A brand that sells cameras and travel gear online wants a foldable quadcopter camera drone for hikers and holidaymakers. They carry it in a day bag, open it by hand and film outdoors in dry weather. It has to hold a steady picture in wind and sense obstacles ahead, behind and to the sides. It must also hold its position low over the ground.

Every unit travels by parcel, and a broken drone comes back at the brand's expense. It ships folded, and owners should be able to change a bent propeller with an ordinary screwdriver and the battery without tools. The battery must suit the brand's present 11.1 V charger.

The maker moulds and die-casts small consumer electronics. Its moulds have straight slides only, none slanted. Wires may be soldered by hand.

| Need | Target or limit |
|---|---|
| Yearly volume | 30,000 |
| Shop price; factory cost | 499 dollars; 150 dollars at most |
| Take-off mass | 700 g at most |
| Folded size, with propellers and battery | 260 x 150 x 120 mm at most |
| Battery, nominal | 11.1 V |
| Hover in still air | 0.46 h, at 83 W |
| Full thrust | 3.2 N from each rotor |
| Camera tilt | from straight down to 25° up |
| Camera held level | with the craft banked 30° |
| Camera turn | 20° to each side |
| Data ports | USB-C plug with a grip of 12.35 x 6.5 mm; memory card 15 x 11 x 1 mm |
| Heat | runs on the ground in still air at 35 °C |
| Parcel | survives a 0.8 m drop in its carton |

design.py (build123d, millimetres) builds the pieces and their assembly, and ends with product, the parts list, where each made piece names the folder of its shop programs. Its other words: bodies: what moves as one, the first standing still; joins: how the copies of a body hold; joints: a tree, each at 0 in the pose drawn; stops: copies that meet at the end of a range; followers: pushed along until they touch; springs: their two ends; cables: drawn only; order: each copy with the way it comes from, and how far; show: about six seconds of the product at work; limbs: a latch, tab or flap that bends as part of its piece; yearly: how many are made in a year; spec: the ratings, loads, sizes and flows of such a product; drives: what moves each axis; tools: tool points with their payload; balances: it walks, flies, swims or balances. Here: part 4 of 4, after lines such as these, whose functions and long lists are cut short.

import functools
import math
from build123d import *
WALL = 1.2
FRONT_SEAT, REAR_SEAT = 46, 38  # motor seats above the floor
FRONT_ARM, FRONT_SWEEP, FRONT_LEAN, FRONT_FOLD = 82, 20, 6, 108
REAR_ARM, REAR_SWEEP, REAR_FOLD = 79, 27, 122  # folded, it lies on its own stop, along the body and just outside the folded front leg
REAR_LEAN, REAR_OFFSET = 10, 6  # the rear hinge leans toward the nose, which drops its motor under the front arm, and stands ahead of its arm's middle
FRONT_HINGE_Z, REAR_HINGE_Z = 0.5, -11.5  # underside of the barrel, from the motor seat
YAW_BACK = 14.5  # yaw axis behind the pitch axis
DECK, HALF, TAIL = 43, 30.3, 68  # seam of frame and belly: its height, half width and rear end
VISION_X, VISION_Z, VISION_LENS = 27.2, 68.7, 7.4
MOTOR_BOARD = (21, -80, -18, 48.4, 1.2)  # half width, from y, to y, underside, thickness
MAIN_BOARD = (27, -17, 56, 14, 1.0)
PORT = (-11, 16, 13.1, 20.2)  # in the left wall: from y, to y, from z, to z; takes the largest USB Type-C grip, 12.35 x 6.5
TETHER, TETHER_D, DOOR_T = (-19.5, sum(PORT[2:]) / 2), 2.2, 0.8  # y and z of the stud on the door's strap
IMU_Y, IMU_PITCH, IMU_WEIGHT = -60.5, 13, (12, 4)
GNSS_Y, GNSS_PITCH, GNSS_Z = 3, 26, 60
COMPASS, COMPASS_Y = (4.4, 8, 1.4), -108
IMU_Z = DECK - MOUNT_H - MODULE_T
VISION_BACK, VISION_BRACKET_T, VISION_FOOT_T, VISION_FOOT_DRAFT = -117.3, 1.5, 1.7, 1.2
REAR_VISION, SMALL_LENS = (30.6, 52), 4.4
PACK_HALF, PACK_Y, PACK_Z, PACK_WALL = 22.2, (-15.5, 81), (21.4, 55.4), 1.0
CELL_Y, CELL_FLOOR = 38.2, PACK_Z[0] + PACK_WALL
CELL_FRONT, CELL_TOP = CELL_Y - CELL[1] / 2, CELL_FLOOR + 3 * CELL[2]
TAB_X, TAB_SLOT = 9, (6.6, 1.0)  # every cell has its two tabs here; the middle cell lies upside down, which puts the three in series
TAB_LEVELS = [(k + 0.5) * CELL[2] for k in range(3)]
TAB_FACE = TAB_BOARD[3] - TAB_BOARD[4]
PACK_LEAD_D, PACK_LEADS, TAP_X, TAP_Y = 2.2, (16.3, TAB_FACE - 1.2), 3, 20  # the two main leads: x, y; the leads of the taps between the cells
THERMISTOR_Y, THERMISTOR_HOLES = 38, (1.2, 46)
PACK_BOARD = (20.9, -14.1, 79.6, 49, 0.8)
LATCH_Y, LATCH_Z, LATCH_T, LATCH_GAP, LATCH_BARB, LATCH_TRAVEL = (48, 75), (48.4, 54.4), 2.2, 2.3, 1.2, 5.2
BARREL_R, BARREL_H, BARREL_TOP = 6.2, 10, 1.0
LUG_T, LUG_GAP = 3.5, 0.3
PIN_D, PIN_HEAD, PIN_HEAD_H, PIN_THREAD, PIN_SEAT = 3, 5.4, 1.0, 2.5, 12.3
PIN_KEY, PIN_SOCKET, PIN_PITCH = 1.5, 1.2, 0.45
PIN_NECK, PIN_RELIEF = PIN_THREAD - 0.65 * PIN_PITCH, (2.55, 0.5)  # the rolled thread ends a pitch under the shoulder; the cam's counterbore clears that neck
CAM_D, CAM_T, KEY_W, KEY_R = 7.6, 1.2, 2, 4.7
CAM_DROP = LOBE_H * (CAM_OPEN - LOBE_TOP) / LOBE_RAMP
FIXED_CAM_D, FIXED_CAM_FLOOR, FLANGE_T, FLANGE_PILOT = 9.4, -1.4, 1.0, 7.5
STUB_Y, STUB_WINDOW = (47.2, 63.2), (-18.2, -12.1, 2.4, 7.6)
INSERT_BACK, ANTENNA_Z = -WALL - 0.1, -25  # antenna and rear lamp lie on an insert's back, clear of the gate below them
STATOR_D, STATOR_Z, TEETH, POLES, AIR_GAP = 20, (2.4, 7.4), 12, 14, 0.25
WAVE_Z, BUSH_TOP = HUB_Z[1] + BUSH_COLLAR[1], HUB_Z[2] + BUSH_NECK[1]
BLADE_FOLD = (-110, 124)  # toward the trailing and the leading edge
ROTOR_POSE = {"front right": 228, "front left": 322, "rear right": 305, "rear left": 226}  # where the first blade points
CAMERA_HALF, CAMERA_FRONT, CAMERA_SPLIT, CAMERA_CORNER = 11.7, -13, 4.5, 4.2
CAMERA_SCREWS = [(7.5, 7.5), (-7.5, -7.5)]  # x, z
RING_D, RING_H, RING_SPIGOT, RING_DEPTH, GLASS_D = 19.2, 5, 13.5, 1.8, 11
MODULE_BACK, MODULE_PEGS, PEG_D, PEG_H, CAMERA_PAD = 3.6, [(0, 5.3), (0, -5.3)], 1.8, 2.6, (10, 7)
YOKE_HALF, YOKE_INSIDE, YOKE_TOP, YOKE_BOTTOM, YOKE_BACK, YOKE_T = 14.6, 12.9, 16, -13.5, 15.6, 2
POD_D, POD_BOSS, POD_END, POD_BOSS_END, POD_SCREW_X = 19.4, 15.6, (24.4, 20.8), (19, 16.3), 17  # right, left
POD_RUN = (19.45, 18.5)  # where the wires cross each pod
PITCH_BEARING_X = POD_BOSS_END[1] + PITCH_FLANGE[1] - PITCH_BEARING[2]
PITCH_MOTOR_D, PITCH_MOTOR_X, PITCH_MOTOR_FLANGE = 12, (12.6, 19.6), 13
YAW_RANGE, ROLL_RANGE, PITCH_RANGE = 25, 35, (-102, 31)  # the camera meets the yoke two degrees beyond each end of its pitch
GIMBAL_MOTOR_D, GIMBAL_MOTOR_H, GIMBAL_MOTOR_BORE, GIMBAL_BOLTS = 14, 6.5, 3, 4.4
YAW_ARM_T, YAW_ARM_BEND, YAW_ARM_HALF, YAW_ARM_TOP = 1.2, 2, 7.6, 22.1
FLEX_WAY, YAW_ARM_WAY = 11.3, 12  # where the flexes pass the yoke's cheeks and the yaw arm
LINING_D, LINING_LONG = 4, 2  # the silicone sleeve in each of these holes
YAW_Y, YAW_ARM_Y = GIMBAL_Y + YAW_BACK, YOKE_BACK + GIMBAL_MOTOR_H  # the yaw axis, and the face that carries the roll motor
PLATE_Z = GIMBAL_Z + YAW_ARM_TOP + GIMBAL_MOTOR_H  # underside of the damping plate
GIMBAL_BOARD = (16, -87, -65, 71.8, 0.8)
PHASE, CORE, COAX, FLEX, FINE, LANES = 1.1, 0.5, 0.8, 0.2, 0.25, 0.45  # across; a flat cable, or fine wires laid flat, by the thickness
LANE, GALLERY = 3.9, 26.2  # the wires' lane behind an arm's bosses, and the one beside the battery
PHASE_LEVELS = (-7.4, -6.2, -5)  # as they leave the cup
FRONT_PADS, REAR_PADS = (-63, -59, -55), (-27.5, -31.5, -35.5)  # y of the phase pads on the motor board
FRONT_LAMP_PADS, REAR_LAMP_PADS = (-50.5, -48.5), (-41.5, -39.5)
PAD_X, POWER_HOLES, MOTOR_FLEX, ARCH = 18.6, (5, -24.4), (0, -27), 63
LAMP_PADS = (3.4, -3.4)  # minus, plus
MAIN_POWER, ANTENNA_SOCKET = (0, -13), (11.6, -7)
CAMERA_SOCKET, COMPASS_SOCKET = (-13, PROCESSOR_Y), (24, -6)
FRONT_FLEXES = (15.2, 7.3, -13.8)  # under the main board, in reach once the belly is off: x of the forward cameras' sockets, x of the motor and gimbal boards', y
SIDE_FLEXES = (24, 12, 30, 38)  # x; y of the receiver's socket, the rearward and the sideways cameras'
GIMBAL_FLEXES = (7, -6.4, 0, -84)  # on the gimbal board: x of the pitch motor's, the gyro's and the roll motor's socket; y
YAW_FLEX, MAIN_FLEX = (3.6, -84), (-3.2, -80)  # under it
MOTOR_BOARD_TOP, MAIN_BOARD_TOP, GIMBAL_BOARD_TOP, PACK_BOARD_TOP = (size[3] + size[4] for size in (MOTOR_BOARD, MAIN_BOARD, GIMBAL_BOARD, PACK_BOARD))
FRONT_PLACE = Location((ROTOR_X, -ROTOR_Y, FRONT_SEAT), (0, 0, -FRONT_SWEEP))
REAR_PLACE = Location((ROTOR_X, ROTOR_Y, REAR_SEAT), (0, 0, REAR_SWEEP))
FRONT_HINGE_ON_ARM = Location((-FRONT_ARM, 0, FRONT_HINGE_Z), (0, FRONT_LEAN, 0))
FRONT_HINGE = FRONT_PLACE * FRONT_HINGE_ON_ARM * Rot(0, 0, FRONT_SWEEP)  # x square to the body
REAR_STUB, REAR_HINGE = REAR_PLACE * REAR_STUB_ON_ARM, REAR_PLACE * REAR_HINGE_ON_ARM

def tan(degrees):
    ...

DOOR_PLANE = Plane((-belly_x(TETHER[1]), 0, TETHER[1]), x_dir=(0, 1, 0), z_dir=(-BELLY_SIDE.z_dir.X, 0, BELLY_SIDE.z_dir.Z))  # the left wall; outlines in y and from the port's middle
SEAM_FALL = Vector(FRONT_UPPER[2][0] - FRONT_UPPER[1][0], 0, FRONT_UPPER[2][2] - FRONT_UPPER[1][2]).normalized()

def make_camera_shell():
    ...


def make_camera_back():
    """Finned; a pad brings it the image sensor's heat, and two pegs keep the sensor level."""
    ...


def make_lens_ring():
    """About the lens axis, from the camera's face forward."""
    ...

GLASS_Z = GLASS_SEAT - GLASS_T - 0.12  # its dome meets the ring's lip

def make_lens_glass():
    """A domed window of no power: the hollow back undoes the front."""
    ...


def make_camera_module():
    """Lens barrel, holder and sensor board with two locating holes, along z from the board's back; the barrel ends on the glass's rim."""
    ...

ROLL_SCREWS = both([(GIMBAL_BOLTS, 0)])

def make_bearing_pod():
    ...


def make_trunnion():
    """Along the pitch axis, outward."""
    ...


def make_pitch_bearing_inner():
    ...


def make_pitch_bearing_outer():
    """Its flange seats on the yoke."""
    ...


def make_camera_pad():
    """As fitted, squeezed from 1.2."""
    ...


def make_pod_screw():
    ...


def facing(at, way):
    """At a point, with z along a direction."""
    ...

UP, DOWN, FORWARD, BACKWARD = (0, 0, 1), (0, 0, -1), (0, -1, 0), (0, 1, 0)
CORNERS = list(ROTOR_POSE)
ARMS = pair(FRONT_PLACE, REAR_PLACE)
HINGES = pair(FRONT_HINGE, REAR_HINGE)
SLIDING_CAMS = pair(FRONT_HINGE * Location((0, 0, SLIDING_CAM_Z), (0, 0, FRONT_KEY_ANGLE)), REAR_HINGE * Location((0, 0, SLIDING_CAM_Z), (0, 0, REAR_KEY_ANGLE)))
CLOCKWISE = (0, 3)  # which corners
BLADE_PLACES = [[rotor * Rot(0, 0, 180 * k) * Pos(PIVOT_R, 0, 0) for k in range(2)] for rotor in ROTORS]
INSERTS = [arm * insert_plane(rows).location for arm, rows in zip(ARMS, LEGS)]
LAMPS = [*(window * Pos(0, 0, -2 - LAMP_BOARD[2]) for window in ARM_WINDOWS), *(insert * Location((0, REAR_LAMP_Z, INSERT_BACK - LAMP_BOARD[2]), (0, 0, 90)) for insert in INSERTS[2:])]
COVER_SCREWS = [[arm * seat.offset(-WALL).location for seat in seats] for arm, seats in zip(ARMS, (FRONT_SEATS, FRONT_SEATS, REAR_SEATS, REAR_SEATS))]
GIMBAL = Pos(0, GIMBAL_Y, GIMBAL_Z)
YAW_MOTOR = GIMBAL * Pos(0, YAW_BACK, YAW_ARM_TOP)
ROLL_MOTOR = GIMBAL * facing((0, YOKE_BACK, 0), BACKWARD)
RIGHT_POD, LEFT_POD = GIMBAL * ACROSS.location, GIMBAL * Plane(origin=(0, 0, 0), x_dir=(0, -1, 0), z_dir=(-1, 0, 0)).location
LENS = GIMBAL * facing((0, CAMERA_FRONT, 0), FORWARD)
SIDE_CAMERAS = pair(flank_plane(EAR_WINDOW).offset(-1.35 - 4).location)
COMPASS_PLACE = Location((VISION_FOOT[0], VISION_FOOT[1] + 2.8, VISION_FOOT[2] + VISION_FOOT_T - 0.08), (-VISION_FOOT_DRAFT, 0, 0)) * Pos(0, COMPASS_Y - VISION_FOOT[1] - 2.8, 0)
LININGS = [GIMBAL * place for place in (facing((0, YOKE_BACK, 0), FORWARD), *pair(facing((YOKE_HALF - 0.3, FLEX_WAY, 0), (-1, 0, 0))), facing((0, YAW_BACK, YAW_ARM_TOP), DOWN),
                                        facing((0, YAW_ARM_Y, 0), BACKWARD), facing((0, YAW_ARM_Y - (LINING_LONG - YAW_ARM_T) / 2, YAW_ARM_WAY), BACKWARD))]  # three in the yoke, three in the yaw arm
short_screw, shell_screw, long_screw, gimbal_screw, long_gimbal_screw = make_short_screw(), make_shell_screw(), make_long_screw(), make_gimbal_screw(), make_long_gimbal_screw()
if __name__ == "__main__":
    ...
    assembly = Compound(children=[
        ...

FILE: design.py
        GIMBAL * facing((POD_SCREW_X, -PITCH_MOTOR_D / 2 - 3, 0), FORWARD) * make_pod_screw(),  # Pod screw-1
        LEFT_POD * make_bearing_pod(),  # Bearing pod-1
        LEFT_POD * make_trunnion(),  # Trunnion-1
        LEFT_POD * Pos(0, 0, PITCH_BEARING_X) * make_pitch_bearing_outer(),  # Pitch bearing-1
        LEFT_POD * Pos(0, 0, PITCH_BEARING_X) * make_pitch_bearing_inner(),  # Pitch bearing inner ring-1
        GIMBAL * make_camera_shell(),  # Camera shell-1
        GIMBAL * make_camera_back(),  # Camera back-1
        *[GIMBAL * facing((x, CAMERA_SPLIT + 1.6, z), BACKWARD) * long_gimbal_screw for x, z in CAMERA_SCREWS],  # Camera screw
        GIMBAL * facing((0, MODULE_BACK, 0), FORWARD) * make_camera_module(),  # Camera module-1
        GIMBAL * facing((0, CAMERA_SPLIT, 0), FORWARD) * make_camera_pad(),  # Camera pad-1
        LENS * make_lens_ring(),  # Lens ring-1
        LENS * Pos(0, 0, GLASS_Z) * make_lens_glass(),  # Lens glass-1
    ])


# ---------------------------------------------------------------- cables


def spot(place, *point):
    return (place * Pos(*point)).position


def lead(d, finish, *runs, side=1):
    """A cable through corners on one body after another, each corner rounded to a safe bend. side: -1 gives its mirror image."""
    corners = [(body, Vector(side * p.X, p.Y, p.Z)) for body, points in runs for p in map(Vector, points)]
    ways = [(b - a).normalized() for (_, a), (_, b) in zip(corners, corners[1:])]
    through = [(*corners[0], ways[0])]
    for (body, p), u, v in zip(corners[1:], ways, ways[1:]):
        reach = max(3.3 * d, 0.8) * tan(u.get_angle(v) / 2)
        through += [(body, p - u * reach, u), (body, p + v * reach, v)] if reach > 0.1 else [(body, p, (u + v).normalized())]
    through.append((*corners[-1], ways[-1]))
    return {"d": d, "finish": finish, "through": [[body, [round(c, 2) for c in p], [round(c, 3) for c in u]] for body, p, u in through]}


ON_SOCKET = MAIN_BOARD[3] - 1.1
FRONT_ROOT = FRONT_PLACE * FRONT_HINGE_ON_ARM


def phase_start(arm, k):
    """From the windings down through the cup's floor and into the lane."""
    y, z = 1.3 * (k - 1), PHASE_LEVELS[k]
    return [spot(arm, -7.7, y, STATOR_Z[0] - 1.7), spot(arm, -7.7, y, z - 0.6 * (k == 2)), spot(arm, -14.6, LANE, z)]


def front_hinge_run(level, inward):
    """Round the back of the barrel, then through the bracket's web and the frame's wall; the arch behind it takes up the fold's slack."""
    return [spot(FRONT_ROOT, x, y, level) for x, y in ((14, LANE), (8.6, LANE), (3.6, 7))], [spot(FRONT_ROOT, -3.3, 7, level), spot(FRONT_HINGE, -10, 3.8, level), spot(FRONT_HINGE, -inward, 3.8, level)]

def rear_hinge_run(level, back):
    """Past the back of the barrel, along the stub and the gallery, and up through the deck. The wave in the gallery holds the slack that folding draws out."""
    z, x, y = REAR_SEAT + REAR_HINGE_Z + level, GALLERY - 2.2 + 0.5 * level, STUB_Y[1] - 2.4
    high = z + (y - REAR_HINGE.position.Y) * tan(REAR_LEAN)  # in the stub
    wave = [(x, 45, z), (x, 36, z + 11), (x, 23, z - 12), (x, 10, z + 11), (x, -2, z - 6), (x, back, z - 6)]
    root = [spot(REAR_PLACE, along - REAR_ARM, LANE + 0.3, high - REAR_SEAT) for along in (14, 6.2)]
    return root, [(40, y, high), (GALLERY, y, high), (GALLERY, 50, z), *wave, (GALLERY, back - 3, 50 + level)]


def limb_cables(side, name):
    """Phase wires in three colours, lamp cores and the antenna's lead, bonded side by side where they pass a hinge. They slide freely through hinge and wall, so that their slack takes up the fold; each but the antenna's is soldered in its hole in the motor board, where silicone anchors it."""
    front, rear, arch = f"front {name} arm", f"rear {name} arm", lambda y, top: [(PAD_X, y, top), (PAD_X, y, MOTOR_BOARD_TOP)]
    cables = []
    for k, colour in enumerate(("black rubber", "grey rubber", "white rubber")):
        arm, body = front_hinge_run(3.55 + 1.2 * k, 16.4 - 0.8 * k)
        cables.append(lead(PHASE, colour, (front, [*phase_start(FRONT_PLACE, k), *arm]), ("frame", [*body, *arch(FRONT_PADS[k], ARCH + k)]), side=side))
        arm, body = rear_hinge_run(3.6 + 1.2 * k, -13.4 + 1.3 * k)
        cables.append(lead(PHASE, colour, (rear, [*phase_start(REAR_PLACE, k), *arm]), ("frame", [*body, *arch(REAR_PADS[k], 54.4 + 1.5 * k)]), side=side))
    for k, colour in enumerate(("black rubber", "red rubber")):
        arm, body = front_hinge_run(6.85 + 0.6 * k, 14.4)
        start = [spot(LAMPS[0], LAMP_PADS[k], 0, 0), spot(LAMPS[0], LAMP_PADS[k], 0, -2.4 - k), spot(FRONT_PLACE, -40, 0.4 - k, 2.2 + 0.6 * k), spot(FRONT_PLACE, -53, LANE - 0.2, 3.7 + 0.6 * k)]
        cables.append(lead(CORE, colour, (front, [*start, *arm]), ("frame", [*body, (26.4, FRONT_LAMP_PADS[k] - 1, 56 + k), *arch(FRONT_LAMP_PADS[k], ARCH - 2)]), side=side))
        arm, body = rear_hinge_run(2 + 0.6 * k, -15.2 + 0.7 * k)
        start = [spot(LAMPS[2], LAMP_PADS[k], 0, 0), spot(LAMPS[2], LAMP_PADS[k], 0, -2 - k), spot(REAR_PLACE, 1 + k, 2, -9 + 0.6 * k), spot(REAR_PLACE, -12, LANE - 0.2, -9 + 0.6 * k), spot(REAR_PLACE, -24, LANE - 0.2, -9 + 0.6 * k)]
        cables.append(lead(CORE, colour, (rear, [*start, *arm]), ("frame", [*body[:-1], (GALLERY + 1.4, -19.5 + 0.7 * k, 50 + k), (GALLERY + 1.4, REAR_LAMP_PADS[k], 52 + k), *arch(REAR_LAMP_PADS[k], 52 + k)]), side=side))
    arm, body = front_hinge_run(2.5, 14.6)
    start = [spot(INSERTS[0], 0, ANTENNA_Z + 11, INSERT_BACK - 0.25), spot(INSERTS[0], 0, ANTENNA_Z + 12, INSERT_BACK - 0.45), spot(FRONT_PLACE, 0, 0, -9.4), spot(FRONT_PLACE, -6, 3.6, -8.7), spot(FRONT_PLACE, -14.6, LANE, -8.5)]
    x, y = ANTENNA_SOCKET
    down = [(24.6, -53, 49), (24.4, -42, 46), (24.5, -23, 46), (24.8, -23, 24), (x + 0.4, -25, 20.6), (x, -19, 12.8), (x, y, 12.6)]
    return [*cables, lead(COAX, "grey rubber", (front, [*start, *arm]), ("frame", [*body, *down]), side=side)]


def flat(*runs, side=1):
    return lead(FLEX, "#3a2a12 plastic", *runs, side=side)


def fine(*runs, d=FINE):
    """Fine wires, laid flat along faces and loose in the hollow shafts, where they twist without strain."""
    return lead(d, "black rubber", *runs)


def to_main_board(x):
    """The end of a flat cable that comes under the deck to the main board's front edge."""
    return [(x, -24, 19), (x, -18, ON_SOCKET), (x, FRONT_FLEXES[2], ON_SOCKET)]


def down_the_side(y):
    """The end of a flat cable that comes down beside the battery."""
    return [(27.8, y, ON_SOCKET), (SIDE_FLEXES[0], y, ON_SOCKET)]


def gimbal_run(x, socket):
    """From behind the roll motor, up the yaw arm, and through the yaw motor back to the gimbal board."""
    g = lambda *p: spot(GIMBAL, *p)
    under, over = YAW_ARM_TOP - LINING_LONG - 0.4, GIMBAL_BOARD_TOP + 1.1
    up = [g(x, YAW_ARM_Y - 1.2, YAW_ARM_WAY), g(x, YAW_ARM_Y - 1.2, under), g(x, YAW_BACK, under), g(x, YAW_BACK, YAW_ARM_TOP)]
    behind = [g(x, YAW_ARM_Y, 0), g(x, YAW_ARM_Y + LINING_LONG + 0.4, 0), g(x, YAW_ARM_Y + LINING_LONG + 0.4, YAW_ARM_WAY)]
    return behind, up, [(x, YAW_Y, over), (socket, YAW_Y + 12, over), (socket, GIMBAL_FLEXES[3], over)]


def pod_run(side, start):
    """From a pod round its boss, through the yoke's cheek and along its back to the roll axis."""
    end, r, back = POD_RUN[side < 0], POD_BOSS / 2 + 0.3, YOKE_BACK - YOKE_T - 0.5
    corners = [*((end, *p) for p in start), (end, r), (YOKE_HALF + 0.5, r), (YOKE_HALF + 0.5, FLEX_WAY), (CAMERA_HALF + 0.2, FLEX_WAY), (CAMERA_HALF + 0.1, back), (6.6, back, 2.2), (2.6, back, 2.2), (0.6, back), (0.6, YOKE_BACK)]
    return [spot(GIMBAL, side * p[0], p[1], p[2] if len(p) > 2 else 0) for p in corners]


def pack_cables():
    """The cells' tabs into the tab board; from there two main leads and two taps, and the thermistor's pair, all soldered from above in the battery board's holes."""
    (x, y), under = PACK_LEADS, PACK_BOARD[3]
    cables = [lead(0.3, "nickel", ("battery", [(TAB_X, CELL_FRONT, CELL_FLOOR + z), (TAB_X, TAB_FACE, CELL_FLOOR + z)]), side=side) for z in TAB_LEVELS for side in (1, -1)]  # strips 6 wide
    for side, level, colour in ((1, TAB_LEVELS[2], "red rubber"), (-1, TAB_LEVELS[0], "black rubber")):
        tap = [(TAP_X, TAB_FACE - 0.3, CELL_TOP - 3), (TAP_X, TAB_FACE - 0.3, under - 0.9), (TAP_X, TAP_Y, under - 1.8), (TAP_X, TAP_Y, PACK_BOARD_TOP)]
        sense = [(THERMISTOR_HOLES[0], THERMISTOR_Y + 3, CELL_TOP + 0.25), (*THERMISTOR_HOLES, CELL_TOP + 0.25), (*THERMISTOR_HOLES, PACK_BOARD_TOP)]
        cables += [lead(PACK_LEAD_D - 0.1, colour, ("battery", [(x, y, CELL_FLOOR + level), (x, y, PACK_BOARD_TOP)]), side=side),
                   lead(CORE, "white rubber", ("battery", tap), side=side), lead(0.4, "black rubber", ("battery", sense), side=side)]
    return cables


def body_cables():
    (rear_x, rear_z), (_, receiver_y, rear_y, side_y), top = REAR_VISION, SIDE_FLEXES, VISION_Z + VISION_LENS / 2 + 0.3
    forward = [(VISION_X, VISION_BACK - 1.2, top), (VISION_X, VISION_BACK - 1.2, top + 0.9), (VISION_X - 1, -110, top + 1), (23.6, -101, 71.6), (22, -84, 68), (12, -83, 56), (12, -83, 34), (12, -72, 29), (13, -60, 28), (FRONT_FLEXES[0], -42, 24), (FRONT_FLEXES[0], -29, 18), *to_main_board(FRONT_FLEXES[0])]
    sideways = [spot(SIDE_CAMERAS[0], 0, 0, 0), spot(SIDE_CAMERAS[0], 0, 0, -2), (28.2, 47, 53), (28, side_y + 1, 50), (28, side_y, 42), *down_the_side(side_y)]
    rearward = [(rear_x, TAIL - WALL - 2.6, rear_z), (rear_x, 61, rear_z), (27.7, 47, rear_z - 1), (27.6, rear_y + 1, 50), (27.8, rear_y, 42), *down_the_side(rear_y)]
    cables = [flat(("frame", way), side=side) for way in (forward, sideways, rearward) for side in (1, -1)]

    x, y = COMPASS_SOCKET
    compass = [spot(COMPASS_PLACE, -COMPASS[0] / 2, 2, COMPASS[2] / 2), (23, -103, 71), (21.2, -84, 67), (11, -82, 56), (11, -82, 34), (11, -72, 28), (12, -60, 27), (17, -40, 23), (17.5, -26, 18), (x, -21, 15), (x, -18, ON_SOCKET), (x, y, ON_SOCKET)]
    cables.append(flat(("frame", compass)))

    behind, up, over = gimbal_run(0.6, GIMBAL_FLEXES[0])
    cables.append(fine(("yoke", pod_run(1, [(PITCH_MOTOR_FLANGE / 2,)])), ("yaw arm", [*behind, *up]), ("frame", over)))
    _, up, over = gimbal_run(0, GIMBAL_FLEXES[2])
    cables.append(fine(("yaw arm", [spot(GIMBAL, 0, YAW_ARM_Y - 1.2, GIMBAL_MOTOR_D / 2), *up[1:]]), ("frame", over)))

    # the camera's micro-coax, with a loop in the bearing pod; its gyro's wires branch off to the gimbal board, the lanes go on to the processor
    behind, up, over = gimbal_run(-0.6, GIMBAL_FLEXES[1])
    (x, y), low = CAMERA_SOCKET, ON_SOCKET - 0.6
    loop = pod_run(-1, [(0, 0), (-4.5, 0), (-4.5, 4), (2.5, 4.5), (4.5, 0)])
    onward = [(-13.5, -96, over[1][2]), (-13.5, -87.7, over[1][2]), (-13.5, -87.7, 67), (-9.5, -82.5, 66), (-9.5, -82.5, 31), (-10.5, -60, 25), (x - 3.8, -26, 17), (x - 3.8, -17.5, low), (x - 3.8, y, low), (x, y, ON_SOCKET)]
    cables += [fine(("camera", [spot(GIMBAL, -7, 0, 0), spot(GIMBAL, -10, 0, 0)]), ("yoke", loop), ("yaw arm", [*behind, *up]), ("frame", [over[0], *onward]), d=LANES), fine(("frame", [(-2.5, YAW_Y + 1.7, over[0][2]), *over[1:]]))]

    imu_edge, under_board = IMU_Y + IMU_PITCH / 2 + 1, GIMBAL_BOARD[3] - 1
    cables += [flat(("frame", way)) for way in (
        [(YAW_FLEX[0], YAW_Y + 6.1, PLATE_Z - 1), (*YAW_FLEX, PLATE_Z - 1), (*YAW_FLEX, under_board)],
        *([(MAIN_FLEX[0] + x, MAIN_FLEX[1], under_board), (MAIN_FLEX[0] + x, -82.5, 56), (MAIN_FLEX[0] + x, -82.5, 31), (x - FRONT_FLEXES[1], -60, 27), *to_main_board(x - FRONT_FLEXES[1])]
          for x in (-0.8, 0.8)),  # slit in two, so that it does not stiffen the dampers
        [(0, imu_edge, IMU_Z), (0, imu_edge, 29), *to_main_board(0)],
        [(*MOTOR_FLEX, MOTOR_BOARD[3] - 1), (*MOTOR_FLEX, 42), (FRONT_FLEXES[1], MOTOR_FLEX[1], 30), *to_main_board(FRONT_FLEXES[1])],
        [(GNSS_PITCH / 2 + 3, GNSS_Y, GNSS_Z + 0.5), (24.2, GNSS_Y, GNSS_Z + 0.5), (27.9, -9.6, 50), (27.9, -9.6, 42), (27.9, 8, 22), *down_the_side(receiver_y)])]  # its detour lets the lid be lifted aside
    supply = [(*POWER_HOLES, MOTOR_BOARD[3]), (*POWER_HOLES, 40), (2.5, POWER_HOLES[1], MAIN_BOARD_TOP + 1.1), (0.75, MAIN_BOARD[1] - 1, MAIN_BOARD_TOP + 1.1), (0.75, MAIN_POWER[1] - 2, MAIN_BOARD_TOP + 1.1)]  # ends in a keyed plug
    return [*cables, *(lead(0.9, colour, ("frame", supply), side=side) for side, colour in ((1, "red rubber"), (-1, "black rubber")))]


# ---------------------------------------------------------------- the product


def at(place, *point):
    return [round(v, 3) for v in (place * Pos(*point or (0, 0, 0))).position]


def way(place, *direction):
    return [round(v, 5) for v in (place * Pos(*direction)).position - place.position]


def copies(name, numbers):
    return [f"{name}-{n}" for n in (range(1, numbers + 1) if isinstance(numbers, int) else numbers)]


def piece(folder, material, finish, **more):
    return {"folder": folder, "material": material, "finish": finish, **more}


def bought(name, material, finish, grams, **more):
    return {"bought": name, "material": material, "finish": finish, "grams": grams, **more}


def tapped(places, d, pitch, z0, z1):
    return [{"male": False, "d": d, "pitch": pitch, "from": [x, y, z0], "to": [x, y, z1]} for x, y in places]


def put(names, come=UP, travel=30, **more):
    return {"put": [names] if isinstance(names, str) else names, "from": list(come), "travel": travel, **more}


def group(name, first, *steps):
    return {"group": name, "steps": [{"put": [first]}, *steps]}


SILVER, GREY, DARK, TINTED, BLACK = "#b4b7ba paint", "#8f9193 plastic", "#232426 plastic", "#232426 translucent plastic", "#1c1d1f paint"
NYLON, SHELL, CAST = "PA6-GF30", "PC-ABS", "aluminium A380"
ARM_NAMES = ["Right front arm-1", "Left front arm-1", "Right rear arm-1", "Left rear arm-1"]
COVER_NAMES = ["Right front cover-1", "Left front cover-1", "Rear cover-1", "Left rear cover-1"]
BRACKET_NAMES = [name.replace("arm", "bracket") for name in ARM_NAMES]
INSERT_NAMES = [*copies("Front insert", 2), *copies("Rear insert", 2)]
FOOT_NAMES = [*copies("Front foot", 2), *copies("Rear foot", 2)]
BLADE_NAMES = [copies("Clockwise blade", (1, 2)), copies("Anticlockwise blade", (1, 2)), copies("Anticlockwise blade", (3, 4)), copies("Clockwise blade", (3, 4))]
STATOR = "wound stator 2005 for a frameless brushless outrunner motor, 12 teeth, 1500 KV, 12 V 7 A"
GIMBAL_MOTOR = "brushless gimbal motor 1406, hollow shaft, ball bearings, Hall sensors, 5 V 0.4 A"
PITCH_MOTOR = "brushless gimbal motor 1207, flanged, hollow shaft 5 mm, ball bearings, Hall sensors, 5 V 0.4 A"
SATELLITE = "satellite receiver module with patch antenna, 3.3 V"
VISION = "vision camera module 8 mm with flex, enable and sync inputs, 3.3 V"
FLANGED = "flanged ball bearing MF85ZZ 5 x 8 x 2.5"
SCREWS = {"TAPPING 1.7x5": ["Nose", "Main board", "Cover", "Gimbal board"], "TAPPING 1.7x6": ["Vision", "Lid", "Belly", "Cheek", "Motor board", "Hinge cover", "Mount"], "TAPPING 1.7x7": ["Tongue"],
          "TAPPING 1.7x10": ["Flange", "Heat plate"], "TAPPING 2.2x8": ["Front bracket", "Rear bracket", "Wing"],
          # all metric threads, the hinge pins' too, go in with thread locker
          "ISO7045 M2x4": ["Motor"], "ISO7045 M2x8": ["Blade"], "ISO4026 M1.6x3": ["Pod"],
          "ISO7045 M1.6x3": ["Yaw motor", "Yaw rotor", "Roll motor"], "ISO7045 M1.6x4": ["Roll rotor", "Camera"]}

pieces = {
    "Frame": piece("frame", SHELL, "#a2a5a8 plastic"), "Lid": piece("lid", SHELL, SILVER), "Nose": piece("nose", SHELL, SILVER), "Belly": piece("belly", SHELL, "#a2a5a8 plastic"),
    "Nose strip": piece("nose_strip", "PC", "#38393b plastic"), "Bay liner": piece("bay_liner", SHELL, "#101112 plastic"), "Side grille": piece("side_grille", "aluminium 5052-H32", "#58595b paint"),
    "Flank window": piece("flank_window", "PC", DARK), "Ear window": piece("ear_window", "PC", TINTED), "Port door": piece("port_door", "TPU", GREY),
    "Vision bracket": piece("vision_bracket", CAST, "aluminium"),
    "Heat plate": piece("heat_plate", CAST, BLACK), "Sensor weight": piece("sensor_weight", "brass C360", "brass"),
    "Motor board": piece("motor_board", "FR4", "black"), "Main board": piece("main_board", "FR4", "black"), "Gimbal board": piece("gimbal_board", "FR4", "black"),
    "Battery board": piece("battery_board", "FR4", "green"), "Tab board": piece("tab_board", "FR4", "green"), "Lamp board": piece("lamp_board", "FR4", "green"),
    "Battery case": piece("battery_case", "PC-ABS V0", GREY), "Battery cover": piece("battery_cover", "PC-ABS V0", GREY),
    "Sensor mount": piece("sensor_mount", "silicone", "#5b86b5 rubber"), "Damper": piece("damper", "silicone", "black rubber"),
    **{name[:-2]: piece(name[:-2].lower().replace(" ", "_"), NYLON, GREY) for name in [*ARM_NAMES, *COVER_NAMES, *BRACKET_NAMES]},
    "Fixed cam": piece("fixed_cam", "stainless steel 420", "steel", threads=tapped([(0, 0)], PIN_THREAD, PIN_PITCH, -LUG_GAP - LUG_T, FIXED_CAM_FLOOR - PIN_RELIEF[1])),
    "Sliding cam": piece("sliding_cam", "stainless steel 420", "steel"), "Hinge spring": piece("hinge_spring", "spring steel", "steel"),
    "Hinge pin": piece("hinge_pin", "stainless steel 304", "stainless steel", threads=[{"male": True, "d": PIN_THREAD, "pitch": PIN_PITCH, "from": [0, 0, -LUG_GAP - LUG_T + 0.1], "to": [0, 0, FIXED_CAM_FLOOR - PIN_PITCH]}]),
    "Hinge cover": piece("hinge_cover", SHELL, GREY), "Front insert": piece("front_insert", "PC", DARK), "Rear insert": piece("rear_insert", "PC", TINTED), "Arm window": piece("arm_window", "PC", TINTED),
    "Front foot": piece("front_foot", "TPU", "black rubber"), "Rear foot": piece("rear_foot", "TPU", "black rubber"),
    "Motor base": piece("motor_base", CAST, "aluminium"), "Bell": piece("bell", "free-cutting steel 11SMnPb30", "chrome"), "Bell cap": piece("bell_cap", CAST, BLACK),
    "Motor shaft": piece("motor_shaft", "stainless steel 420", "stainless steel"), "Hub": piece("hub", CAST, BLACK), "Hub plate": piece("hub_plate", NYLON, DARK),
    "Pivot bush": piece("pivot_bush", "cold-heading steel C10C", "nickel"),
    "Clockwise blade": piece("clockwise_blade", NYLON, "#55585c plastic"), "Anticlockwise blade": piece("anticlockwise_blade", NYLON, "#55585c plastic"),
    "Damping plate": piece("damping_plate", NYLON, DARK), "Yaw arm": piece("yaw_arm", "aluminium 5052-H32", "black anodised"), "Yoke": piece("yoke", CAST, "#2b2c2e paint"),
    "Motor pod": piece("motor_pod", "PC", "#2b2c2e plastic"), "Bearing pod": piece("bearing_pod", "PC", "#2b2c2e plastic"), "Trunnion": piece("trunnion", "stainless steel 303", "stainless steel"),
    "Camera shell": piece("camera_shell", CAST, "#2b2c2e paint"), "Camera back": piece("camera_back", CAST, "#2b2c2e paint"), "Lens ring": piece("lens_ring", "aluminium 6061-T6", "black anodised"),

    **{f"{name} screw": {"bought": size, "finish": "blackened steel"} for size, names in SCREWS.items() for name in names},
    "Stator": bought(STATOR, "silicon steel", "#3f6b45 paint", 5), "Windings": bought(STATOR, "copper", "copper", 3),
    "Magnet ring": bought("magnet rotor for a frameless brushless outrunner motor 2005, 14 poles, neodymium N48SH", "neodymium", "nickel", 2),
    "Motor bearing": bought("ball bearing 693ZZ 3 x 8 x 4", "bearing steel", "steel", 0.58), "Motor bearing inner ring": bought("ball bearing 693ZZ 3 x 8 x 4", "bearing steel", "steel", 0.25),
    "Pitch bearing": bought(FLANGED, "bearing steel", "steel", 0.3), "Pitch bearing inner ring": bought(FLANGED, "bearing steel", "steel", 0.12),
    "Shim": bought("shim ring 3 x 6 x 0.5, brass", "brass", "brass", 0.09), "Shaft circlip": bought("shaft circlip DIN 471 3 x 0.4, groove 2.8 x 0.5", "spring steel", "blackened spring steel", 0.03, flexible=True),
    "Wave washer": bought("wave washer 4.2 x 6.8 x 0.07, free height 0.55", "stainless spring steel 301", "stainless steel", 0.012, flexible=True),
    "Flex lining": bought("silicone sleeving 3 x 4, cut 2 long", "silicone", "black rubber", 0.01),
    "Gimbal motor": bought(GIMBAL_MOTOR, "aluminium, steel and copper", "black anodised", 2.4, threads=tapped(ROLL_SCREWS, 1.6, 0.35, GIMBAL_MOTOR_H, GIMBAL_MOTOR_H - 2.6)),
    "Gimbal motor rotor": bought(GIMBAL_MOTOR, "aluminium and neodymium", "black anodised", 1.4, threads=tapped(ROLL_SCREWS, 1.6, 0.35, 0, 2.3)),
    "Pitch motor": bought(PITCH_MOTOR, "aluminium, steel and copper", "black anodised", 2.1), "Pitch motor rotor": bought(PITCH_MOTOR, "steel and neodymium", "steel", 1.2),
    "Camera module": bought("camera module 5.1K with lens, four MIPI lanes, inertial sensor and micro-coax lead, 3.3 V 0.8 W", "glass and plastic", "black plastic", 4.5),
    "Camera pad": bought("thermal pad 10 x 7 x 1.2, 5 W/mK", "silicone", "#6fa8d6 rubber", 0.2),
    "Lens glass": bought("coated dome window 11 mm, meniscus of zero power, glass", "glass", "#14505c glass", 0.26),
    "Vision camera": bought(VISION, "plastic", "black plastic", 0.6), "Vision lens": bought(VISION, "glass", "#1b3036 plastic", 0.03),
    "Small camera": bought("vision camera module 5 mm with flex, enable and sync inputs, 3.3 V", "plastic", "black plastic", 0.25),
    "Flow sensor": bought("optical flow and range sensor module, 3.3 V", "plastic", "black plastic", 1.2),
    "Satellite receiver": bought(SATELLITE, "circuit board", "#1d5a33 plastic", 3), "Patch antenna": bought(SATELLITE, "ceramic", "#d9c7a8 plastic", 5.5),
    "Inertial module": bought("inertial sensor module with barometer, 3.3 V", "circuit board", "#1d5a33 plastic", 1.3),
    "Compass": bought("compass module, three-axis magnetometer with flex, 3.3 V", "circuit board", "#1d5a33 plastic", 0.15),
    "Antenna": bought("dipole antenna 2.4 and 5.8 GHz with coaxial lead", "circuit board", "black plastic", 0.2),
    "Processor": bought("video and flight processor with 1 GB LPDDR4 in its package, BGA 14 x 14, 3 W", "silicon in epoxy", "black plastic", 0.7), "Thermal pad": bought("thermal pad 14 x 14 x 1.5, 5 W/mK", "silicone", "#6fa8d6 rubber", 0.7),
    "Cell": bought("lithium polymer pouch cell 804080, 3.7 V, 3500 mAh, 8 C", "foil pouch, lithium polymer", "silver foil", 53), "Cell pad": bought("foam pad 5 x 70 x 3.5, self-adhesive", "foam", "black foam", 0.06),
    "End pad": bought("foam pad 10 x 22 x 2, self-adhesive", "foam", "black foam", 0.03), "Cell thermistor": bought("film thermistor NTC 10k with leads", "polyimide", "#b8741a plastic", 0.05),
    "Battery plug": bought("blade connector plug, 6 poles, 15 A a pole", "PBT and gilt copper", "black plastic", 1.6), "Battery socket": bought("blade connector socket, 6 poles, 15 A a pole", "PBT and gilt copper", "black plastic", 1.7),
    "Power button": bought("tactile push button 4.5 x 4.5 x 6, 12 V 50 mA", "plastic", "black plastic", 0.2),
}

bodies = {"frame": ["Frame-1"],
          "battery": ["Battery case-1", "Battery cover-1", *copies("Cell", 3), *copies("Cell pad", 2), *copies("End pad", 3), "Cell thermistor-1", "Tab board-1", "Battery board-1", "Battery socket-1", "Power button-1"],
          "yaw arm": ["Yaw arm-1", "Gimbal motor rotor-1", "Gimbal motor-2", *copies("Yaw rotor screw", 2), *copies("Roll motor screw", 2), *copies("Flex lining", (4, 5, 6))],
          "yoke": ["Yoke-1", "Gimbal motor rotor-2", *copies("Roll rotor screw", 2), "Pitch motor-1", "Motor pod-1", "Pod screw-1", "Bearing pod-1", "Pitch bearing-1", *copies("Flex lining", 3)],
          "camera": ["Camera shell-1", "Camera back-1", *copies("Camera screw", 2), "Camera module-1", "Camera pad-1", "Lens ring-1", "Lens glass-1", "Pitch motor rotor-1", "Trunnion-1", "Pitch bearing inner ring-1"]}
joins = [["Nose strip-1", "Nose-1", "glue"], ["Battery plug-1", "Motor board-1", "solder"], ["Processor-1", "Main board-1", "solder"],
         ["Flow sensor-1", "Main board-1", "solder"], ["Thermal pad-1", "Heat plate-1", "glue"], ["Battery cover-1", "Battery case-1", "weld"], ["Battery socket-1", "Battery board-1", "solder"],
         ["Power button-1", "Battery board-1", "solder"], ["Cell-1", "Battery case-1", "glue"], ["Cell-2", "Cell-1", "glue"], ["Cell-3", "Cell-2", "glue"],
         *([name, "Cell-3", "glue"] for name in [*copies("Cell pad", 2), "Cell thermistor-1"]), *([name, "Cell-2", "glue"] for name in copies("End pad", 3)), ["Tab board-1", "End pad-1", "glue"],
         ["Port door-1", "Belly-1", "snap"], ["Compass-1", "Vision bracket-1", "glue"], *([name, "Inertial module-1", "glue"] for name in copies("Sensor weight", 2)),
         ["Camera pad-1", "Camera back-1", "glue"], ["Camera module-1", "Camera pad-1", "glue"],
         ["Lens ring-1", "Camera shell-1", "glue"], ["Lens glass-1", "Lens ring-1", "glue"], ["Camera module-1", "Lens ring-1", "glue"], ["Trunnion-1", "Camera shell-1", "glue"],
         ["Pitch motor rotor-1", "Camera shell-1", "glue"], ["Pitch bearing-1", "Yoke-1", "glue"], ["Bearing pod-1", "Yoke-1", "glue"], ["Motor pod-1", "Yoke-1", "glue"],
         *([f"{a}-{n}", b, "glue"] for n in (1, 2) for a, b in (("Side grille", "Belly-1"), ("Flank window", "Frame-1"), ("Ear window", "Frame-1"), ("Vision camera", "Vision bracket-1"), ("Small camera", f"Ear window-{n}"))),
         *([f"Small camera-{n}", "Frame-1", "glue"] for n in (3, 4)), *([f"Flex lining-{n}", "Yoke-1" if n < 4 else "Yaw arm-1", "glue"] for n in range(1, 7))]
joints = [{"name": "yaw", "type": "hinge", "on": "frame", "moves": "yaw arm", "at": at(YAW_MOTOR), "axis": UP, "range": [-YAW_RANGE, YAW_RANGE]},
          {"name": "roll", "type": "hinge", "on": "yaw arm", "moves": "yoke", "at": at(ROLL_MOTOR), "axis": BACKWARD, "range": [-ROLL_RANGE, ROLL_RANGE]},
          {"name": "pitch", "type": "hinge", "on": "yoke", "moves": "camera", "at": at(GIMBAL), "axis": [-1, 0, 0], "range": list(PITCH_RANGE)},
          {"name": "battery", "type": "slide", "on": "frame", "moves": "battery", "at": [0, TAIL, DECK], "axis": BACKWARD, "range": [0, TAIL - PACK_Y[0] + 2], "comes_out": True,
           "after": {"right latch": LATCH_TRAVEL, "left latch": LATCH_TRAVEL}, "holds_by": ["Battery case-1", "Frame-1"]}]
limbs = [{"name": f"{name} latch", "of": "Battery case-1", "box": [[min(xs := (side * (PACK_HALF + 0.6), side * (PACK_HALF + 6))), LATCH_Y[0] + 2.6, LATCH_Z[0] - 1], [max(xs), LATCH_Y[1] + 1, LATCH_Z[1] + 0.5]],
          "at": [side * (PACK_HALF + LATCH_GAP + LATCH_T / 2), LATCH_Y[0] + 2.6, sum(LATCH_Z) / 2], "axis": [0, 0, side], "range": [0, LATCH_TRAVEL]} for name, side in (("right", 1), ("left", -1))]
limbs.append({"name": "port door", "of": "Port door-1", "box": [[-HALF - 3, PORT[0] - 4, PORT[2] - 2], [-HALF + 3, PORT[1] + 4, PORT[3] + 2]],
              "at": at(DOOR_PLANE.location, PORT[0] - 4, 0, DOOR_T / 2), "axis": way(DOOR_PLANE.location, 0, -1, 0), "range": [0, 110]})
drives = [{"joint": "yaw", "by": ["Gimbal motor-1", "Gimbal motor rotor-1"], "rated": 0.004, "peak": 0.006, "speed": 100, "brake": False},
          {"joint": "roll", "by": ["Gimbal motor-2", "Gimbal motor rotor-2"], "rated": 0.004, "peak": 0.006, "speed": 100, "brake": False},
          {"joint": "pitch", "by": ["Pitch motor-1", "Pitch motor rotor-1"], "rated": 0.003, "peak": 0.005, "speed": 100, "brake": False}]
stops, followers, springs, arm_steps, blade_steps = [], [], [], [], []


def blades_together(k, angle):
    """The moves that lay a rotor's two blades side by side, at an angle to its arm."""
    corner, hand, out = CORNERS[k], -1 if k in CLOCKWISE else 1, ARMS[k].x_axis.direction
    turn = round(math.degrees(math.atan2(out.Y, out.X)) + (1, -1)[k % 2] * angle - hand * 90 - ROTOR_POSE[corner])
    first = 90 if abs((turn + 180) % 360 - 180) < 90 else -90
    return {f"{corner} rotor": hand * ((turn + 90) % 180 - 90), f"{corner} blade 1": first, f"{corner} blade 2": -first}

for k, corner in enumerate(CORNERS):
    n, front, side, arm, hinge = k + 1, k < 2, (1, -1)[k % 2], ARMS[k], HINGES[k]
    own = lambda *names: [f"{name}-{n}" for name in names]
    two, three = (2 * n - 1, 2 * n), range(3 * n - 2, 3 * n + 1)
    arm_name, cover, bracket, insert = ARM_NAMES[k], COVER_NAMES[k], BRACKET_NAMES[k], INSERT_NAMES[k]
    fold, axis, under = FRONT_FOLD if front else REAR_FOLD, way(hinge, *UP), way(hinge, *DOWN)
    barrel = f"{corner} arm" if front else "frame"
    hand = -1 if k in CLOCKWISE else 1
    folded_first = {**blades_together(k % 2, 0), f"{CORNERS[k % 2]} fold": FRONT_FOLD}  # the front leg goes in before the rear arm

    bodies[f"{corner} arm"] = [arm_name, cover, insert, FOOT_NAMES[k], *own("Lamp board", "Motor base", "Stator", "Windings"), *copies("Cover screw", two), *copies("Motor screw", three), *copies("Motor bearing", two),
                               *(own("Antenna", "Arm window", "Hinge spring") if front else [*own("Fixed cam", "Hinge pin"), f"Flange screw-{n - 2}"])]
    bodies[f"{corner} cam"] = own("Sliding cam")
    bodies[f"{corner} rotor"] = [*own("Bell", "Magnet ring", "Bell cap", "Motor shaft", "Shim", "Shaft circlip", "Hub", "Hub plate"), *copies("Blade screw", two), *copies("Pivot bush", two), *copies("Wave washer", two), *copies("Motor bearing inner ring", two)]
    joins += [[insert, cover, "glue"], [FOOT_NAMES[k], cover, "snap"], [f"Lamp board-{n}", f"Arm window-{n}" if front else insert, "glue"], [*own("Stator", "Motor base"), "glue"],
              [*own("Magnet ring", "Bell"), "glue"], [*own("Bell cap", "Bell"), "press"], [*own("Motor shaft", "Bell cap"), "press"], [*own("Hub", "Motor shaft"), "press"],
              *([name, f"Hub plate-{n}", "press"] for name in copies("Pivot bush", two)),
              *([name, f"Motor base-{n}", "press"] for name in copies("Motor bearing", two)), *([[f"Arm window-{n}", cover, "glue"], [f"Antenna-{n}", insert, "glue"]] if front else [])]
    joints += [{"name": f"{corner} fold", "type": "hinge", "on": "frame", "moves": f"{corner} arm", "at": at(hinge), "axis": axis if front == (side > 0) else under, "range": [0, fold],
                "after": {**({} if front else folded_first), **blades_together(k, 0)}, "holds_by": own("Sliding cam", "Fixed cam"), "lifted": True},
               {"name": f"{corner} cam", "type": "slide", "on": barrel, "moves": f"{corner} cam", "at": at(SLIDING_CAMS[k]), "axis": axis, "range": [-0.45, CAM_DROP + 0.1]},
               {"name": f"{corner} rotor", "type": "hinge", "on": f"{corner} arm", "moves": f"{corner} rotor", "at": at(arm), "axis": [0, 0, hand]}]
    for b, name in enumerate(BLADE_NAMES[k]):
        bodies[f"{corner} blade {b + 1}"] = [name]
        joints.append({"name": f"{corner} blade {b + 1}", "type": "hinge", "on": f"{corner} rotor", "moves": f"{corner} blade {b + 1}", "at": at(BLADE_PLACES[k][b], 0, 0, WAVE_Z), "axis": [0, 0, hand],
                       "range": list(BLADE_FOLD), "holds_by": [f"Wave washer-{two[b]}", name]})
    stops += [{"joint": f"{corner} fold", "at": end, "between": [arm_name, bracket]} for end in (0, fold)]
    followers.append({"joint": f"{corner} cam", "between": own("Sliding cam", "Fixed cam"), "toward": -1})
    springs.append({"copy": f"Hinge spring-{n}", "from": [barrel, at(hinge, 0, 0, BARREL_H - BARREL_TOP)], "to": [f"{corner} cam", at(SLIDING_CAMS[k], 0, 0, CAM_T)]})
    drives.append({"joint": f"{corner} rotor", "by": own("Stator", "Magnet ring"), "rated": 0.025, "peak": 0.04, "speed": 78000, "brake": False})

    inward = way(INSERTS[k], *UP)
    arm_steps += [
        group(f"{corner} bell", f"Bell-{n}", put(own("Magnet ring"), DOWN), put(own("Bell cap")), put(own("Motor shaft")), put(own("Hub"))),
        group(f"{corner} motor", f"Motor base-{n}", *(put([f"Motor bearing-{m}", f"Motor bearing inner ring-{m}"], come) for m, come in zip(two, (DOWN, UP))), put(own("Stator", "Windings")),
              put(f"@{corner} bell"), put(own("Shim"), DOWN), put(own("Shaft circlip"), DOWN)),
        *([group(f"{corner} lamp", f"Arm window-{n}", put(own("Lamp board"), way(LAMPS[k], *DOWN)))] if front else []),
        group(f"{corner} leg", cover, put(FOOT_NAMES[k], DOWN), put(insert, inward, 10),
              *([put(own("Antenna"), way(INSERTS[k], 0, 1, 0), 45), put(f"@{corner} lamp", way(arm, -SEAM_FALL.Z, 0, SEAM_FALL.X))] if front else [{"put": own("Lamp board"), "path": [way(INSERTS[k], 0, 0, -1.2), way(INSERTS[k], 0, 30, -1.2)]}])),
        group(f"{corner} limb", arm_name, put(f"@{corner} motor"), put(copies("Motor screw", three), DOWN), put(f"@{corner} leg", DOWN), put(copies("Cover screw", two), way(COVER_SCREWS[k][0], *DOWN)),
              put(bracket, way(arm * FRONT_HINGE_ON_ARM if front else hinge, -1, 0, 0)), put(own("Hinge spring"), under), put(own("Sliding cam"), under), put(own("Fixed cam"), under), put(own("Hinge pin"), axis),
              *([put(own("Hinge cover"), under), put(own("Hinge cover screw"), under)] if front else [put(f"Flange screw-{n - 2}", under)])),
        put(f"@{corner} limb", (side, 0, 0), 70)]
    blade_steps += [*(group(f"{corner} pivot {m}", f"Pivot bush-{m}", put(f"Wave washer-{m}"), put(name)) for m, name in zip(two, BLADE_NAMES[k])),
                    group(f"{corner} propeller", f"Hub plate-{n}", *(put(f"@{corner} pivot {m}", DOWN) for m in two)), put(f"@{corner} propeller"), put(copies("Blade screw", two))]

RIGHT, LEFT = (1, 0, 0), (-1, 0, 0)
order = [
    {"put": ["Frame-1"]},
    *(put([f"Flank window-{n}", f"Ear window-{n}"], come, 15) for n, come in ((1, RIGHT), (2, LEFT))),
    *arm_steps, put([*copies("Front bracket screw", 4), *copies("Tongue screw", 2), *copies("Wing screw", 2)], DOWN), put(copies("Rear bracket screw", 4)),
    put(copies("Small camera", 2)), put(copies("Small camera", (3, 4)), FORWARD, 4, path=[[0, -4, 0], [0, 0, 20]]),
    group("inertial", "Inertial module-1", put("Sensor weight-1"), put("Sensor weight-2", DOWN), put(copies("Sensor mount", 4), travel=6)), put("@inertial", DOWN),
    group("motor board", "Motor board-1", put("Battery plug-1")), put("@motor board"), put(copies("Motor board screw", 4)),
    group("main board", "Main board-1", put(["Processor-1", "Flow sensor-1"], DOWN)), put("@main board", DOWN), put(copies("Main board screw", 2), DOWN),
    group("lens", "Lens ring-1", put("Lens glass-1", BACKWARD)),
    group("sensor", "Camera back-1", put("Camera pad-1", FORWARD), put("Camera module-1", FORWARD)),
    group("camera", "Camera shell-1", put("@lens", FORWARD), put("@sensor", BACKWARD), put(copies("Camera screw", 2), BACKWARD)),
    group("yoke", "Yoke-1", *(put(f"Flex lining-{k + 1}", way(LININGS[k], *DOWN), 6) for k in range(3)),
          put(["Gimbal motor-2", "Gimbal motor rotor-2"], BACKWARD), put(copies("Roll rotor screw", 2), FORWARD), put(["Pitch bearing-1", "Pitch bearing inner ring-1"], LEFT),
          put("@camera", FORWARD), put("Trunnion-1", LEFT), put(["Pitch motor-1", "Pitch motor rotor-1"], RIGHT), put("Motor pod-1", RIGHT), put("Pod screw-1", FORWARD), put("Bearing pod-1", LEFT)),
    group("gimbal", "Yaw arm-1", *(put(f"Flex lining-{k + 1}", way(LININGS[k], *DOWN), 6) for k in range(3, 6)),
          put(["Gimbal motor-1", "Gimbal motor rotor-1"]), put(copies("Yaw rotor screw", 2), DOWN), put("@yoke", FORWARD, 40), put(copies("Roll motor screw", 2), BACKWARD),
          put("Damping plate-1"), put(copies("Yaw motor screw", 2)), put("Gimbal board-1"), put(copies("Gimbal board screw", 2)), put(copies("Damper", 4), DOWN, 6)),
    {"put": ["@gimbal"], "path": [[0, 0, 2.4], [0, -70, 0]]},
    group("vision", "Vision bracket-1", *(put([f"Vision camera-{n}", f"Vision lens-{n}"], FORWARD) for n in (1, 2)), put("Compass-1")),
    group("nose", "Nose-1", put("Nose strip-1", FORWARD), put("@vision", BACKWARD), put(copies("Nose screw", 2), BACKWARD)), put("@nose", FORWARD, 50), put(copies("Vision screw", 2)),
    group("receiver", "Satellite receiver-1", put("Patch antenna-1")),
    group("lid", "Lid-1", put("@receiver", DOWN), put(copies("Mount screw", 4), DOWN)), put("@lid"), put(copies("Lid screw", 6), DOWN),
    group("cooler", "Heat plate-1", put("Thermal pad-1")), put("@cooler", DOWN), put(copies("Heat plate screw", 4), DOWN),
    group("belly", "Belly-1", put("Side grille-1", RIGHT), put("Side grille-2", LEFT), put("Bay liner-1"), put("Cheek screw-1", RIGHT), put("Cheek screw-2", LEFT), put("Port door-1", LEFT)),
    put("@belly", DOWN, 70), put(copies("Belly screw", 6), DOWN),
    *blade_steps,
    group("pack board", "Battery board-1", put(["Battery socket-1", "Power button-1"])),
    group("stack", "Cell-1", put("Cell-2"), put("Cell-3"), put("End pad-1", FORWARD), put("Tab board-1", FORWARD), put(copies("End pad", (2, 3)), BACKWARD), put([*copies("Cell pad", 2), "Cell thermistor-1"])),
    group("pack", "Battery case-1", *(put(name, travel=40) for name in ["@stack", "@pack board", "Battery cover-1"])), put("@pack", BACKWARD, 100)]

FULL_THRUST = 3.2  # newtons from one rotor
blades_in = {name: value for k, angle in enumerate((5, 5, -2, -2)) for name, value in blades_together(k, angle).items()}
spin = lambda turns: {f"{corner} rotor": 360 * turns for corner in CORNERS}
show = [{"move": blades_in, "seconds": 0.5},
        {"move": {f"{corner} fold": FRONT_FOLD for corner in CORNERS[:2]}, "seconds": 0.6}, {"move": {f"{corner} fold": REAR_FOLD for corner in CORNERS[2:]}, "seconds": 0.6},
        {"move": {f"{corner} fold": 0 for corner in CORNERS[2:]}, "seconds": 0.5}, {"move": {f"{corner} fold": 0 for corner in CORNERS[:2]}, "seconds": 0.5},
        {"move": dict.fromkeys(blades_in, 0), "seconds": 0.4},
        {"move": {**spin(3), "yaw": 25, "roll": 20, "pitch": 15}, "seconds": 0.8, "steady": True},
        {"move": {**spin(7), "yaw": -25, "roll": -20, "pitch": -35}, "seconds": 1, "steady": True},
        {"move": {**spin(10), "yaw": 0, "roll": 0, "pitch": -90}, "seconds": 0.7, "steady": True},
        {"move": {**spin(13), "pitch": 0}, "seconds": 0.8, "steady": True}]

product = {
    "name": "Folding camera quadcopter", "yearly": 30000, "balances": True,
    "pieces": pieces, "bodies": bodies, "joins": joins, "joints": joints, "limbs": limbs, "stops": stops, "followers": followers, "springs": springs, "drives": drives,
    "tools": [{"on": "Lens glass-1", "at": at(LENS, 0, 0, RING_H), "payload_kg": 0}],  # the camera is the payload
    # Rails: the pack gives 11.1 V (9 to 12.6) at up to 25 A through its 30 A fuse, its protection board and the blade connector to the motor board;
    # through a keyed plug and a 3 A fuse the main board makes 5 V 2 A (gimbal motors, on seven contacts), 3.3 V 2 A (cameras, sensors, radio) and 0.9 V 3.3 A (processor) of it.
    # Rotors: one controller and three-phase bridge each on the motor board, 6 A at full thrust, sensorless, by three phase wires through the arm's hinge; no brakes. They stop a blocked rotor and together hold the pack's current to 25 A.
    # Gimbal motors and their Hall sensors: one driver each on the gimbal board, by fine wires through the hollow shafts, two contacts a phase.
    # Camera: four lanes in micro-coax to the main board; its gyro has a 1 MHz bus of its own to the gimbal's controller.
    # Vision cameras (each with its own enable, all on one sync line), inertial module, compass and satellite receiver: flat cables to the main board. Antennas: coaxial leads.
    # Lamps: 12 mA from the pack's rail, by two cores each, with a resistor in each core on the motor board.
    # Stop: a long press on the pack's button opens the protection board's transistors, which cuts every drive.
    # Heat: no fan. The processor's own sensor throttles the video, and switches a craft off that has stood too long in the heat.
    "cables": [*limb_cables(1, "right"), *limb_cables(-1, "left"), *body_cables(), *pack_cables()],
    "order": order, "show": show,
    "spec": {"grams": 550, "volts": 11.1, "watts": 83, "run_hours": 0.46,
             "loads": [{"on": name, "newtons": FULL_THRUST, "way": UP} for name in copies("Motor base", 4)]},
}
